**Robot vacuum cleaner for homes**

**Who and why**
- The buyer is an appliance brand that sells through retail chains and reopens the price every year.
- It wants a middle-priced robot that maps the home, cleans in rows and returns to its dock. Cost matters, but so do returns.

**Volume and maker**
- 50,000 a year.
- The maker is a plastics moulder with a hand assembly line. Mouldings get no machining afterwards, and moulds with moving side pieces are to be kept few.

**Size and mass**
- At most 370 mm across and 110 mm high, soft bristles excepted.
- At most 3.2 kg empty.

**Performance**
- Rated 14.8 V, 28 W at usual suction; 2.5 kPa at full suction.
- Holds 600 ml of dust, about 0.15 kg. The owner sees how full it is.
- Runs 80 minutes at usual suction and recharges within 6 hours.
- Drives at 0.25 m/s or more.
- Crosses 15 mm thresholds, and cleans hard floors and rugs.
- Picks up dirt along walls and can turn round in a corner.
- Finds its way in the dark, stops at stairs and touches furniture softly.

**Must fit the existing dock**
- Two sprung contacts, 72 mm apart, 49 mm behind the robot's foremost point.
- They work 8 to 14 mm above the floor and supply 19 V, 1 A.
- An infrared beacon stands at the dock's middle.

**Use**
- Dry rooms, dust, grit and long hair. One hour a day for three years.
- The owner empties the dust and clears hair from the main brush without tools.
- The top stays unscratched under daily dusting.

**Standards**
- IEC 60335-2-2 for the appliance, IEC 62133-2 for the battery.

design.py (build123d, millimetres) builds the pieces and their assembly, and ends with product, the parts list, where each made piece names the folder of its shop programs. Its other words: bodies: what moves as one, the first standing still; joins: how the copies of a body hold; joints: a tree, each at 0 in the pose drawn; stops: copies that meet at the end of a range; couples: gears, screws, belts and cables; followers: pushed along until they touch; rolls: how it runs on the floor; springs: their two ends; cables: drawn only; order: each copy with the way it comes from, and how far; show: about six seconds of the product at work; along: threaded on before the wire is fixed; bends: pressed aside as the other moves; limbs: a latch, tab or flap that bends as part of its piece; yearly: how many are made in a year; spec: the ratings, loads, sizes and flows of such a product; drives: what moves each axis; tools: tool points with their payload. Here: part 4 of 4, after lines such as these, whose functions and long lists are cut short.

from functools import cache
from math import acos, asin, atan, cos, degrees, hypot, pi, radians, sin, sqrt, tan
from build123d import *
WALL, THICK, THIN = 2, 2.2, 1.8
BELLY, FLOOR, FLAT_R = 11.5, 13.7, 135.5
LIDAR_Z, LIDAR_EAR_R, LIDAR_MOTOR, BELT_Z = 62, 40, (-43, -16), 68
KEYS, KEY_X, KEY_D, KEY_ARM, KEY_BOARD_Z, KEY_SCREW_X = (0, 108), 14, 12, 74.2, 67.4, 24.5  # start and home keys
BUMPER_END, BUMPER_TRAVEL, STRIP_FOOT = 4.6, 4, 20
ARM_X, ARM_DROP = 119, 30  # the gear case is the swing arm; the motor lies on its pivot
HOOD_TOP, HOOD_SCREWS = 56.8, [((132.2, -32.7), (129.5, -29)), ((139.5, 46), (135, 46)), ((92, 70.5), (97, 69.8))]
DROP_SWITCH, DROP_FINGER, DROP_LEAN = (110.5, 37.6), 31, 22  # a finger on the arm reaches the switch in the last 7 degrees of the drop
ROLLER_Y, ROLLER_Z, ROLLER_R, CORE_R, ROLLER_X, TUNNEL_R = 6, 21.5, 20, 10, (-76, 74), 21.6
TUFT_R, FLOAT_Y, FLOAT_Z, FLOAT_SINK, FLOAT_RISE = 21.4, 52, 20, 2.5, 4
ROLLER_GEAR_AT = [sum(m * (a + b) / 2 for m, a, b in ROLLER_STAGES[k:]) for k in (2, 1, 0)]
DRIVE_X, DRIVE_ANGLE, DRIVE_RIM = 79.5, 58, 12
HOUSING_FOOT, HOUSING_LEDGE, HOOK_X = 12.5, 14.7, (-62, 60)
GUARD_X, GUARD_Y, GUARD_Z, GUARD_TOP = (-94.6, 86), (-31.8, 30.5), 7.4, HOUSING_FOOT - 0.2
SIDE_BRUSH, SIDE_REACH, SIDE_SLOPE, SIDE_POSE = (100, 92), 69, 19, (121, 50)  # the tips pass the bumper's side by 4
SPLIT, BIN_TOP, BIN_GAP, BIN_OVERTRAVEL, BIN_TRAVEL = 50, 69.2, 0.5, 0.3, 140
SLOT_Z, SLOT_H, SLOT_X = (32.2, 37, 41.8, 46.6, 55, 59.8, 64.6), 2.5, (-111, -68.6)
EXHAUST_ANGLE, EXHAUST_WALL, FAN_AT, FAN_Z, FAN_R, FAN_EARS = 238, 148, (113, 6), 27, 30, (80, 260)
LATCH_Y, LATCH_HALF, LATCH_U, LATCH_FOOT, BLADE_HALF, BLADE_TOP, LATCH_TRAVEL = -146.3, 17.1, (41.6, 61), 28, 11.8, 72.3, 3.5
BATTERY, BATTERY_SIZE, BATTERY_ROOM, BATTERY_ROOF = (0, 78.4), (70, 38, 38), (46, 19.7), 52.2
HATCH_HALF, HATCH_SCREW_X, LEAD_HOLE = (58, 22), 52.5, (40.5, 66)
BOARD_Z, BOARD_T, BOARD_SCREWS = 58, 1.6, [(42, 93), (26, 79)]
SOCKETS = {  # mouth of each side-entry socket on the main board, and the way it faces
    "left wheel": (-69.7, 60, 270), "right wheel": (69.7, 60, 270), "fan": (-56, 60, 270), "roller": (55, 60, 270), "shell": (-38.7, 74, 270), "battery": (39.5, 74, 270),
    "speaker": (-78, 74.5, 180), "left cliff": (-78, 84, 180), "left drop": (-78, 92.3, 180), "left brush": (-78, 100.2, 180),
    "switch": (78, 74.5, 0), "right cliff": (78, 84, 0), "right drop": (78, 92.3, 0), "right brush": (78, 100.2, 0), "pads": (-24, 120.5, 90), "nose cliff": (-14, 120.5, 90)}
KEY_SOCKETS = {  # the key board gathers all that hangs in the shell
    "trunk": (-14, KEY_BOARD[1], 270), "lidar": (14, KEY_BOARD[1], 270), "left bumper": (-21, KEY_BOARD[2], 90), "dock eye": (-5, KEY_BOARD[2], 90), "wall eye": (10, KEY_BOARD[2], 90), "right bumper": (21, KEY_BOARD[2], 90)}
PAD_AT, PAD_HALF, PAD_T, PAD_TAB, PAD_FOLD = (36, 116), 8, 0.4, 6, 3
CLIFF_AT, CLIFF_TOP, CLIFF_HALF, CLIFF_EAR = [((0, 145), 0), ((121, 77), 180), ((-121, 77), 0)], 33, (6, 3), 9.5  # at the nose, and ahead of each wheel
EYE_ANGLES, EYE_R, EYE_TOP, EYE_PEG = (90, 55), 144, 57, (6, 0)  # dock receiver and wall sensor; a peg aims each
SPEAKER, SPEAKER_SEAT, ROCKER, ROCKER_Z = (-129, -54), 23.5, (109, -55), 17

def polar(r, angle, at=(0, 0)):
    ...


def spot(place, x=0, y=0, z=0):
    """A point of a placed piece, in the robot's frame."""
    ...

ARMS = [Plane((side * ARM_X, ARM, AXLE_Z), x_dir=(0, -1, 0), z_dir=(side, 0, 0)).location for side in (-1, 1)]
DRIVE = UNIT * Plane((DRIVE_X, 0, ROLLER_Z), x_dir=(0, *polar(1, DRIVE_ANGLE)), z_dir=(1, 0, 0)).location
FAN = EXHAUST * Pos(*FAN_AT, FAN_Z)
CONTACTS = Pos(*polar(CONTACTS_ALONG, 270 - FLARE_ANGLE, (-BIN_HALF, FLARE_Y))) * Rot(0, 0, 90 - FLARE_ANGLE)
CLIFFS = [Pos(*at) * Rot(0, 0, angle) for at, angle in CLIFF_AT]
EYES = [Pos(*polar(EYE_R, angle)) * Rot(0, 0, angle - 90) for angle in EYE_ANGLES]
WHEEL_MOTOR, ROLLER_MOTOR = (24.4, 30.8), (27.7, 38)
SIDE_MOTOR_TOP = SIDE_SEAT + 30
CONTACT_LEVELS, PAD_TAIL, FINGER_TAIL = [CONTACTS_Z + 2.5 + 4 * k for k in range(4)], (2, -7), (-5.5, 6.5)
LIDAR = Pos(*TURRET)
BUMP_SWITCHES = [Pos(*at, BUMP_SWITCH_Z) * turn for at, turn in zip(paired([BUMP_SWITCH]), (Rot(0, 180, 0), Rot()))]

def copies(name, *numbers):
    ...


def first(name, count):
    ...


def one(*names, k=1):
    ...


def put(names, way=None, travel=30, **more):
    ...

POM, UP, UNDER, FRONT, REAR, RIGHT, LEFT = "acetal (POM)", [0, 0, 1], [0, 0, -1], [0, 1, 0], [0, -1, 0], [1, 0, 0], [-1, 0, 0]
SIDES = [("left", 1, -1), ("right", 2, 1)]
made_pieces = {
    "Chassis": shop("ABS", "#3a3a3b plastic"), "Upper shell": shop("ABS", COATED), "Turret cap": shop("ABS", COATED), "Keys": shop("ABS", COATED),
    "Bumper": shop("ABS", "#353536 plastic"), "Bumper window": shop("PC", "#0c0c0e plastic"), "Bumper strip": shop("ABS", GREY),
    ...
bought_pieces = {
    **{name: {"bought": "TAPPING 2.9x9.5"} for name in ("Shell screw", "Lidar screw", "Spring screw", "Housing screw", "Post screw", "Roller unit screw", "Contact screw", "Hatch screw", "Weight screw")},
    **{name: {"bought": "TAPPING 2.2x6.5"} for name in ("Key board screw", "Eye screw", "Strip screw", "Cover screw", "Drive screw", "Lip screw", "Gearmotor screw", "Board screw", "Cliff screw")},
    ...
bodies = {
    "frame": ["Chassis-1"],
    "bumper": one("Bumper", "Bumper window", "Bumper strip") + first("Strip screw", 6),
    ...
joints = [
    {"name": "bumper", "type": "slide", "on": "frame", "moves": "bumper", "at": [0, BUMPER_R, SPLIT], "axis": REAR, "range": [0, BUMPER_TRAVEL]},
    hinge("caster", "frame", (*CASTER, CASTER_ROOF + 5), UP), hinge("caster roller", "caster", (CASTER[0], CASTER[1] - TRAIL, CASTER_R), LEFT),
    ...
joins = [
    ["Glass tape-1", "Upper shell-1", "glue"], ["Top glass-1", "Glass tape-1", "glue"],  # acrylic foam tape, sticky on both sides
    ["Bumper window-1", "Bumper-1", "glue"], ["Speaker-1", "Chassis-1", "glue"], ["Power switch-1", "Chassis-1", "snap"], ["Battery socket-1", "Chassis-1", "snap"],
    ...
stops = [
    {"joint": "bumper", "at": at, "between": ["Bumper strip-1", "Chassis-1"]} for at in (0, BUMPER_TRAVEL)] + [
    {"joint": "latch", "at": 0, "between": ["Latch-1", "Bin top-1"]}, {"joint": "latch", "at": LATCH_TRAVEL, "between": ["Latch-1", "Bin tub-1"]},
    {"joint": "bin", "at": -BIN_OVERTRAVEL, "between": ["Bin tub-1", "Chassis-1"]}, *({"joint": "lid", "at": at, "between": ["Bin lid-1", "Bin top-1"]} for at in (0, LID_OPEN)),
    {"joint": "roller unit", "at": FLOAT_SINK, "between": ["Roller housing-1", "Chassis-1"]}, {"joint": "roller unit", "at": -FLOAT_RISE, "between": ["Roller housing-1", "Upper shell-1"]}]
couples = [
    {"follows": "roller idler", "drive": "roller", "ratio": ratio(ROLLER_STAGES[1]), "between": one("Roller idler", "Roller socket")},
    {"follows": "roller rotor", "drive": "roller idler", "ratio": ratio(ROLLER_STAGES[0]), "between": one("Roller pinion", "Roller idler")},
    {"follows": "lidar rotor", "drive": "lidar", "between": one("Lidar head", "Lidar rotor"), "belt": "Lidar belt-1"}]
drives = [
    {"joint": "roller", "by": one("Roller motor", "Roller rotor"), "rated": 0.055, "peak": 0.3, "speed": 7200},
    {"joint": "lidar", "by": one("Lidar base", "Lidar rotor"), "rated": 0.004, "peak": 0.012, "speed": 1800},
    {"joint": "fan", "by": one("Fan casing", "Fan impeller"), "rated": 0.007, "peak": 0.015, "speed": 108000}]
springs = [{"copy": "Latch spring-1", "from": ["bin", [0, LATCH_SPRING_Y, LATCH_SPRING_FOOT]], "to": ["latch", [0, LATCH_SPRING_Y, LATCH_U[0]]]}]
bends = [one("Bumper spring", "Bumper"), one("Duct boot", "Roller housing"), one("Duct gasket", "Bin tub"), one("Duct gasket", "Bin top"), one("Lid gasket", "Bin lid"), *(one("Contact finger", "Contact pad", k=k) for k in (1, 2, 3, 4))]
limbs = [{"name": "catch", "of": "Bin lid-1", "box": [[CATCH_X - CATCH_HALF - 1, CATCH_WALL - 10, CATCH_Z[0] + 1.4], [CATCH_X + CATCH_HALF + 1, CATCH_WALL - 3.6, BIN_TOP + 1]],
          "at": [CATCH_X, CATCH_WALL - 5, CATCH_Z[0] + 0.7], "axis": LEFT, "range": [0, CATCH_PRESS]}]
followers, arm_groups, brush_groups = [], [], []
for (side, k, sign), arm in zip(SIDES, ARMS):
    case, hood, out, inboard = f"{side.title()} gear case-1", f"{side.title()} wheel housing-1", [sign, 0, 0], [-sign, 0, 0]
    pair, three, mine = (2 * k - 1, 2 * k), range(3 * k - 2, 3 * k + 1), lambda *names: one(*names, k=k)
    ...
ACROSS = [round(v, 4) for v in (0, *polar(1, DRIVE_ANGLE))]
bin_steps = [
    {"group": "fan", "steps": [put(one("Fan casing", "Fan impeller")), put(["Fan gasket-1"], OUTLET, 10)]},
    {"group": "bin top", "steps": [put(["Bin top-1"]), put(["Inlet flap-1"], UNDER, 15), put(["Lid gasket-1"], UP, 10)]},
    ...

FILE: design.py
# The machine screws of the motors and the side brushes come with a patch of thread locker
order = [
    put(["Chassis-1"]), put(first("Charging pad", 2), UNDER, 10), put(["Power switch-1"], UNDER, 25), put(["Battery socket-1"], UNDER, 50), put(["Speaker-1"], UP, 50),
    put(first("Cliff sensor", 3), UP, 45), put(first("Cliff screw", 3), UP), put(["Bay contacts-1", *first("Contact finger", 4)], UP, 20), put(["Contact screw-1"], UP, 25),
    {"group": "caster roller", "steps": [put(["Caster roller-1"]), put(["Caster pin-1"], RIGHT, 25)]},
    {"group": "caster", "steps": [put(["Caster fork-1"]), put(["Caster stem-1"], UNDER, 45), put(["@caster roller"], UNDER, 20)]},
    put(["@caster"], UNDER, 45), put(first("Counterweight", 2), UP, 50), put(first("Weight washer", 2), UP, 10), put(first("Weight screw", 2), UP, 20),
    *arm_groups, put(["@left arm"], UP, 65), put(["@right arm"], UP, 65), put(one("Left wheel housing", "Right wheel housing"), UP, 45), put(first("Housing screw", 6), UP, 40),
    put(first("Wheel spring", 2), UP, 15), put(first("Post washer", 2), UP, 5), put(first("Post screw", 2), UP, 12), put(one("Drop switch", "Drop lever"), UP, 20), put(one("Drop switch", "Drop lever", k=2), UP, 20),
    put(first("Drop switch screw", 4), UP, 20),
    {"group": "roller drive", "steps": [
        put(["Roller gear case-1"]), put(one("Socket inner race", "Socket outer race"), RIGHT, 20), put(one("Roller motor", "Roller rotor"), LEFT, 20), put(first("Roller motor screw", 2), RIGHT, 18),
        put(one("Roller socket", "Idler pin"), RIGHT, 20), put(["Roller idler-1"], RIGHT, 15), put(["Roller pinion-1"], RIGHT, 10), put(["Roller gear cover-1"], RIGHT, 5), put(first("Drive screw", 3), RIGHT, 10)]},
    {"group": "roller unit", "steps": [put(["Roller housing-1"]), put(["@roller drive"], RIGHT, 50), put(copies("Drive screw", 4, 5), RIGHT, 22), put(["Duct boot-1"], REAR, 10), put(["Duct gasket-1"], REAR, 10)]},
    put(["@roller unit"], UP, 65), put(first("Roller unit washer", 2), UP, 55), put(first("Roller unit screw", 2), UP, 55),
    put(one("Side gearmotor", "Side shaft"), UP, 55), put(one("Side gearmotor", "Side shaft", k=2), UP, 55), put(first("Gearmotor screw", 6), UP, 50),
    put(["Bumper spring-1"], UP, 30), put(first("Spring screw", 2), UP, 30), put(["Main board-1"], UP, 20), put(first("Board screw", 4), UP, 20),
    {"group": "shell", "steps": [
        put(["Upper shell-1"]), put(["Glass tape-1"], UP, 10), put(["Top glass-1"], UP, 10), put(["Turret cap-1"], UP, 10), put(first("Cap screw", 4), UNDER, 55),
        put(one("Lidar base", "Lidar inner race", "Lidar outer race", "Lidar head", "Lidar rotor", "Lidar belt"), UNDER, 70), put(first("Lidar screw", 4), UNDER, 50),
        put(["Keys-1"], UNDER, 55), put(["Key board-1"], UNDER, 50), put(first("Key board screw", 2), UNDER, 50), put(first("Infrared eye", 2), UNDER, 35), put(first("Eye screw", 2), UNDER, 40),
        put(one("Bumper switch", "Switch lever"), UNDER, 45), put(one("Bumper switch", "Switch lever", k=2), UNDER, 45), put(first("Bumper switch screw", 4), UNDER, 55)]},
    *bin_steps, put(["@bin"], REAR, BIN_TRAVEL),
    put(["@shell"], UP, 55), put(first("Shell screw", 10), UNDER, 60),
    {"group": "bumper", "steps": [put(["Bumper-1"]), put(["Bumper window-1"], REAR, 50)]},
    put(["@bumper"], FRONT, 165), put(["Bumper strip-1"], UNDER, 30), put(first("Strip screw", 6), UNDER, 35),
    put(["Battery-1"], UNDER, 55), put(["Battery hatch-1"], UNDER, 20), put(first("Hatch screw", 2), UNDER, 25),
    {"group": "bearing cap", "steps": [put(["Bearing cap-1"]), put(one("Cap inner race", "Cap outer race"), RIGHT, 10), put(["Felt ring-1"], RIGHT, 5)]},
    {"group": "roller", "steps": [
        put(["Roller half-2"]), put(one("Roller pin", "Roller blades"), ACROSS, 15), put(["Roller half-1"], ACROSS, 20),
        put(["Bristle strip-1"], ACROSS, 10), put(["Bristle strip-2"], [-v for v in ACROSS], 10), put(["@bearing cap"], LEFT, 12)]},
    put(["@roller"], turn={"at": [DRIVE_X - 1, ROLLER_Y, ROLLER_Z], "axis": REAR, "angle": 7}, path=[[-8.8, 0, -1.1], [0, 0, -45]]),
    {"group": "guard", "steps": [put(["Brush guard-1"]), put(["Guard lip-1"], UNDER, 10), put(["Lip strip-1"], UNDER, 10), put(first("Lip screw", 4), UNDER, 15)]},
    put(["@guard"], turn={"at": [0, ROLLER_Y + 24.4, HOUSING_LEDGE], "axis": RIGHT, "angle": 15}, path=[[0, 2.4, 0], [0, 0, -28]]),
    *brush_groups, put(["@left brush"], UNDER, 25), put(["@right brush"], UNDER, 25), put(first("Brush washer", 2), UNDER, 20), put(first("Brush screw", 2), UNDER, 25)]


def lead(d, *points, finish="black rubber", on="frame", ends_on=None):
    """A harness that passes each point in the direction halfway between that from the point before it and that to the point after it."""
    at = [Vector(p) for p in points]
    steps = [(b - a).normalized() for a, b in zip(at, at[1:])]
    ways = [steps[0], *((a + b).normalized() for a, b in zip(steps, steps[1:])), steps[-1]]
    carriers = [on] * (len(at) - 1) + [ends_on or on]
    return {"d": d, "finish": finish, "through": [[body, [round(v, 2) for v in p], [round(v, 3) for v in way]] for body, p, way in zip(carriers, at, ways)]}


def harness(d, *points, cores=2, tags=(), **carriers):
    """Cores side by side, which end at the last point, or part there for their tags."""
    at, aside, rows = [Vector(p) for p in points], Vector(0, 0, 1).cross(Vector(points[1]) - Vector(points[0])), []
    for before, p, after in zip([at[0], *at], at, [*at[1:], at[-1]]):
        way = (after - before).normalized()
        aside = (aside - way * aside.dot(way)).normalized()
        rows.append([p + aside * 1.1 * d * (k - (cores - 1) / 2) for k in range(cores)])
    if tags:
        rows = [*(row[::1 if aside.dot(Vector(tags[-1]) - Vector(tags[0])) > 0 else -1] for row in rows), tags]
    return [lead(d, *core, finish=f"{colour} rubber", **carriers) for core, colour in zip(zip(*rows), ("red", "black", "yellow", "blue"))]


def plug(name, aside=0):
    """The mouth of a socket on the main board, and the end of the plug in it."""
    x, y, angle = SOCKETS[name]
    return [(*polar(out, angle, polar(aside, angle + 90, (x, y))), BOARD_Z + BOARD_T + 2.4) for out in (-3, 3)]


def key_plug(name):
    """The same on the key board."""
    x, y, angle = KEY_SOCKETS[name]
    return [(*polar(out, angle, (KEYS[0] + x, KEYS[1] + y)), KEY_BOARD_Z + BOARD_T + 1.5) for out in (-2, 2.5)]


# Rails, all made on the main board
#   19 V 1 A     dock -> charging pads -> lead "pads" -> MAX1873 charger, 0.86 A up to 16.8 V, which is off while the rocker is, as the processor ends the charge
#   14.8 V 8 A   pack (own protection, fuse and thermistor) -> socket in its pocket -> lead "battery", 20 AWG on 8.5 A plugs -> 8 A slow fuse -> main transistor -> plane VM
#                1.9 A at the usual suction, 3.1 A with every drive at its rating, 6.7 A with the roller and both wheels stalled
#   5 V 2 A      AP63205: lidar, its motor, voice amplifier
#   3.3 V 2 A    AP63203: Linux module (map, path, Wi-Fi), motion processor, gyroscope, encoders, infrared sensors, keys
# Loads and inputs, each by the lead of its socket
#   wheel motors (1.2 A stalled)  a DRV8871 each, pulsed to 12 V and limited to 0.95 A, which also brakes by shorting; Hall encoders to the processor; "left wheel", "right wheel"
#   roller motor (0.7 A, 3 A stalled)  AO3400A with a 1 W shunt and freewheel diode; "roller"
#   side-brush motors (0.1 A)     an AO3400A and a shunt each, one motor wired the other way round; "left brush", "right brush", the only three-way GH plugs, so no other lead fits onto VM
#   fan (1.4 A, own driver)       a high-side transistor that is on only while it cleans, and a 2 A resettable fuse; speed input and output through resistors; "fan", the bay's contacts, the bin's lead. No speed signal: no bin
#   cliff sensors                 analogue inputs, emitters switched by an AO3400A; "left cliff", "right cliff", "nose cliff"
#   wheel-drop switches           digital inputs that stop the drives when a wheel hangs about 25 down; "left drop", "right drop"
#   speaker                       PAM8302; "speaker"
#   rocker switch                 opens the main transistor, which cuts every drive, and stops the charger; "switch"
# By the one lead "shell" to the key board, and on from its sockets
#   lidar (0.3 A) and its motor   serial input of the Linux module, AO3400A; "lidar"
#   dock and wall eyes            analogue inputs; "dock eye", "wall eye"
#   bumper switches, keys, lamps  digital inputs and an output; "left bumper", "right bumper"
cables = [
    # The battery's lead makes one turn, so that its plug can be drawn back out of the board's socket
    *harness(1.6, *plug("battery"), (37, 56.5, 62), (43.5, 49.5, 66.5), (49.5, 53.5, 70.5), (49, 61.5, 69.5), (42.5, 64.5, 61.5), (41.5, 64.5, 59.5), (LEAD_HOLE[0], LEAD_HOLE[1] - 2, BATTERY_ROOF + WALL + 1.6)),
    # The pack's own lead lies in a loop, so that the pack comes out before it is unplugged
    *harness(1.6, (*LEAD_HOLE, BATTERY_ROOF - 15), (41.5, 66, 26), (41.5, 69, 19), (41.5, 76, 17.5), (41.5, 82, 22), (41.8, 83, 33), (41.8, 81.5, 40), (40, 77, 44), (BATTERY_SIZE[0] / 2, 71.5, 44)),
    lead(1.1, *plug("pads", 0.7), (-26, 127.5, 57), (-29, 125, 40), (-30, 118, 22), (6 - PAD_AT[0], PAD_AT[1], FLOOR + PAD_T), finish="red rubber"),
    lead(1.1, *plug("pads", -0.7), (-21, 128, 57), (0, 128, 47), (25, 125, 36), (30, 118, 22), (PAD_AT[0] - 6, PAD_AT[1], FLOOR + PAD_T)),
    lead(1.3, *plug("roller", -1.2), (50, 51, 59), (40, 47, 54), (35, 40, 49), spot(DRIVE, ROLLER_GEAR_AT[2], -10.5, -ROLLER_MOTOR[1] - 2.5), finish="red rubber", ends_on="roller unit"),
    lead(1.3, *plug("roller", 1.2), (52, 50, 63), (41, 46, 64), (35.5, 36, 62), (35.5, 24, 60), spot(DRIVE, ROLLER_GEAR_AT[2], 10.2, -ROLLER_MOTOR[1] - 2.5), ends_on="roller unit"),
    *harness(1, *plug("fan"), (-56, 48, 63), (-62, 35, 63), (-80, 0, 63), (-96, -25, 63), (-103, -40, 61), (-107, -60, 57), spot(CONTACTS, 8, 13, 52), spot(CONTACTS, -2, 12, 48),
             cores=4, tags=[spot(CONTACTS, *FINGER_TAIL, z) for z in CONTACT_LEVELS]),
    *harness(1, spot(FAN, *polar(17, 300), -6), (-82, -98, 21), (-89.5, -97.5, 25), (-90.5, -97.5, 31), cores=4, tags=[spot(CONTACTS, *PAD_TAIL, z) for z in CONTACT_LEVELS], on="bin"),
    *harness(1.1, *plug("nose cliff"), (-13, 129, 57), (-8, 131.5, 47), (-4, 137, 39), spot(CLIFFS[0], -2, -2.2, CLIFF_TOP + 4)),
    # The shell's one lead is 230 long: it is plugged in with the shell standing beside the chassis, and its loop lies in the well behind the battery
    *harness(1.3, *key_plug("trunk"), (-22, 81, 68.5), (-36, 76, 68), (-44, 66, 66), (-45.5, 53, 58), (-44, 46, 44), (-34, 45, 35), (-10, 45, 31), (14, 46, 32), (22, 48, 39), (14, 50, 46),
             (-10, 51, 45), (-29, 52, 47), (-37, 54.5, 56), (-38.7, 63, 61.5), *plug("shell")[::-1]),
    *harness(1.1, *key_plug("lidar"), (13, 79, 69), (10, 72, 63), spot(LIDAR, *polar(29, 75), LIDAR_Z - 2.5)),
    *harness(1, *key_plug("dock eye"), (-5.5, 128, 68), (-6, 131, 60), (-6, 134.5, 53.5), spot(EYES[0], -6, -4, EYE_TOP - 5)),
    *harness(1, *key_plug("wall eye"), (13, 127, 68), (22, 128, 58), (31, 122, 55), (39, 116, 56.3), (57, 115, 56.3), (68, 115, 53), spot(EYES[1], -6, -4, EYE_TOP - 5))]
for (side, k, sign), arm in zip(SIDES, ARMS):
    sided = lambda *points: [(sign * x, y, z) for x, y, z in points]
    rearward = sided((100, 74, 66), (121, 73, 68), (133, 60, 68), (135.3, 44, 63), (135.3, 24, 61), (135.3, -12, 61), (134.5, -27, 61), (124, -46, 57))
    cables += [
        *harness(1.1, *plug(f"{side} wheel"), *sided((70.3, 51.5, 56), (71.5, 50, 46), (72, 54.5, 36.5), (75, 61, 33.3)), spot(arm, -9.7, 0, -WHEEL_MOTOR[1] - 7.5), ends_on=f"{side} arm"),
        *harness(1, *plug(f"{side} brush"), *sided((89, 98, 65), (97, 94, 64.5), (*SIDE_BRUSH, SIDE_MOTOR_TOP + 4))),
        *harness(1, *plug(f"{side} drop"), *sided((88, 88, 63), (93, 76, 63), (95, 60, 62), (99, 45, 66), (105, 33, 68), (109, 28.5, 64.5), (DROP_SWITCH[0] - 0.7, DROP_SWITCH[1] - 5.4, HOOD_TOP + 3.2))),
        *harness(1.1, *plug(f"{side} cliff"), *sided((89, 82, 60), (103, 77, 57), (117, 77, 53), (122.5, 77, 46)), spot(CLIFFS[3 - k], -2, 0, CLIFF_TOP + 6)),
        *harness(1, *key_plug(f"{side} bumper"), *sided((26, 126, 70), (31.5, 122, 68), (35, 115, 66), (41, 112.5, 65), (45.3, 116, 64.4)), spot(BUMP_SWITCHES[k - 1], -0.7, -5.4))]
    if sign < 0:
        cables += harness(1, *plug("speaker"), *rearward, (-127, -53, 43), (*SPEAKER, SPEAKER_SEAT + 7))
    else:
        cables += harness(1, *plug("switch"), *rearward, (112, -53, 47), tags=[(ROCKER[0], ROCKER[1] + way * 3.5, ROCKER_Z + 17.1) for way in (-1, 1)])


product = {
    "name": "Robot vacuum cleaner with lidar",
    "yearly": 50000,
    "pieces": {**{name: {"folder": name.lower().replace(" ", "_"), **entry} for name, entry in made_pieces.items()}, **bought_pieces},
    "bodies": bodies, "joins": joins, "joints": joints, "stops": stops, "couples": couples, "followers": followers, "limbs": limbs,
    "springs": springs, "bends": bends,
    "drives": drives, "cables": cables, "order": order,
    "rolls": {"along": FRONT, "wheels": [["left wheel", "Tyre-1"], ["right wheel", "Tyre-2"], ["caster roller", "Caster roller-1"]]},
    "tools": [{"on": "Bin tub-1", "at": [20, -75, 30], "payload_kg": 0.15}],  # 600 ml of house dust
    "show": [
        {"move": {"roll": 300, "roller": 1440, "left brush": 720, "right brush": 720, "lidar": 720, "fan": 2160}, "seconds": 3, "steady": True},
        {"move": {"roller unit": -FLOAT_RISE}, "seconds": 0.3}, {"move": {"roller unit": 0}, "seconds": 0.3},
        {"move": {"bumper": BUMPER_TRAVEL}, "seconds": 0.3},
        {"move": {"bumper": 0, "roll": 150, "roller": 2160, "left brush": 1080, "right brush": 1080, "lidar": 1080, "fan": 3240}, "seconds": 1.4, "steady": True},
        {"move": {"latch": LATCH_TRAVEL}, "seconds": 0.3}, {"move": {"bin": 40}, "seconds": 0.5}, {"move": {"bin": 0}, "seconds": 0.5}, {"move": {"latch": 0}, "seconds": 0.2},
        {"move": {"left arm": ARM_DROP, "right arm": ARM_DROP}, "seconds": 0.5}, {"move": {"left arm": 0, "right arm": 0}, "seconds": 0.5}],
    "spec": {"size": [330, None, 96], "grams": 2700, "volts": 14.8, "watts": 28,
             "flows": [{"of": "air", "bar": 0.025, "in": [0, ROLLER_Y - 17, GUARD_Z + 4], "out": [*polar(159.5, EXHAUST_ANGLE), SLOT_Z[2]], "bore": 2}]},
}
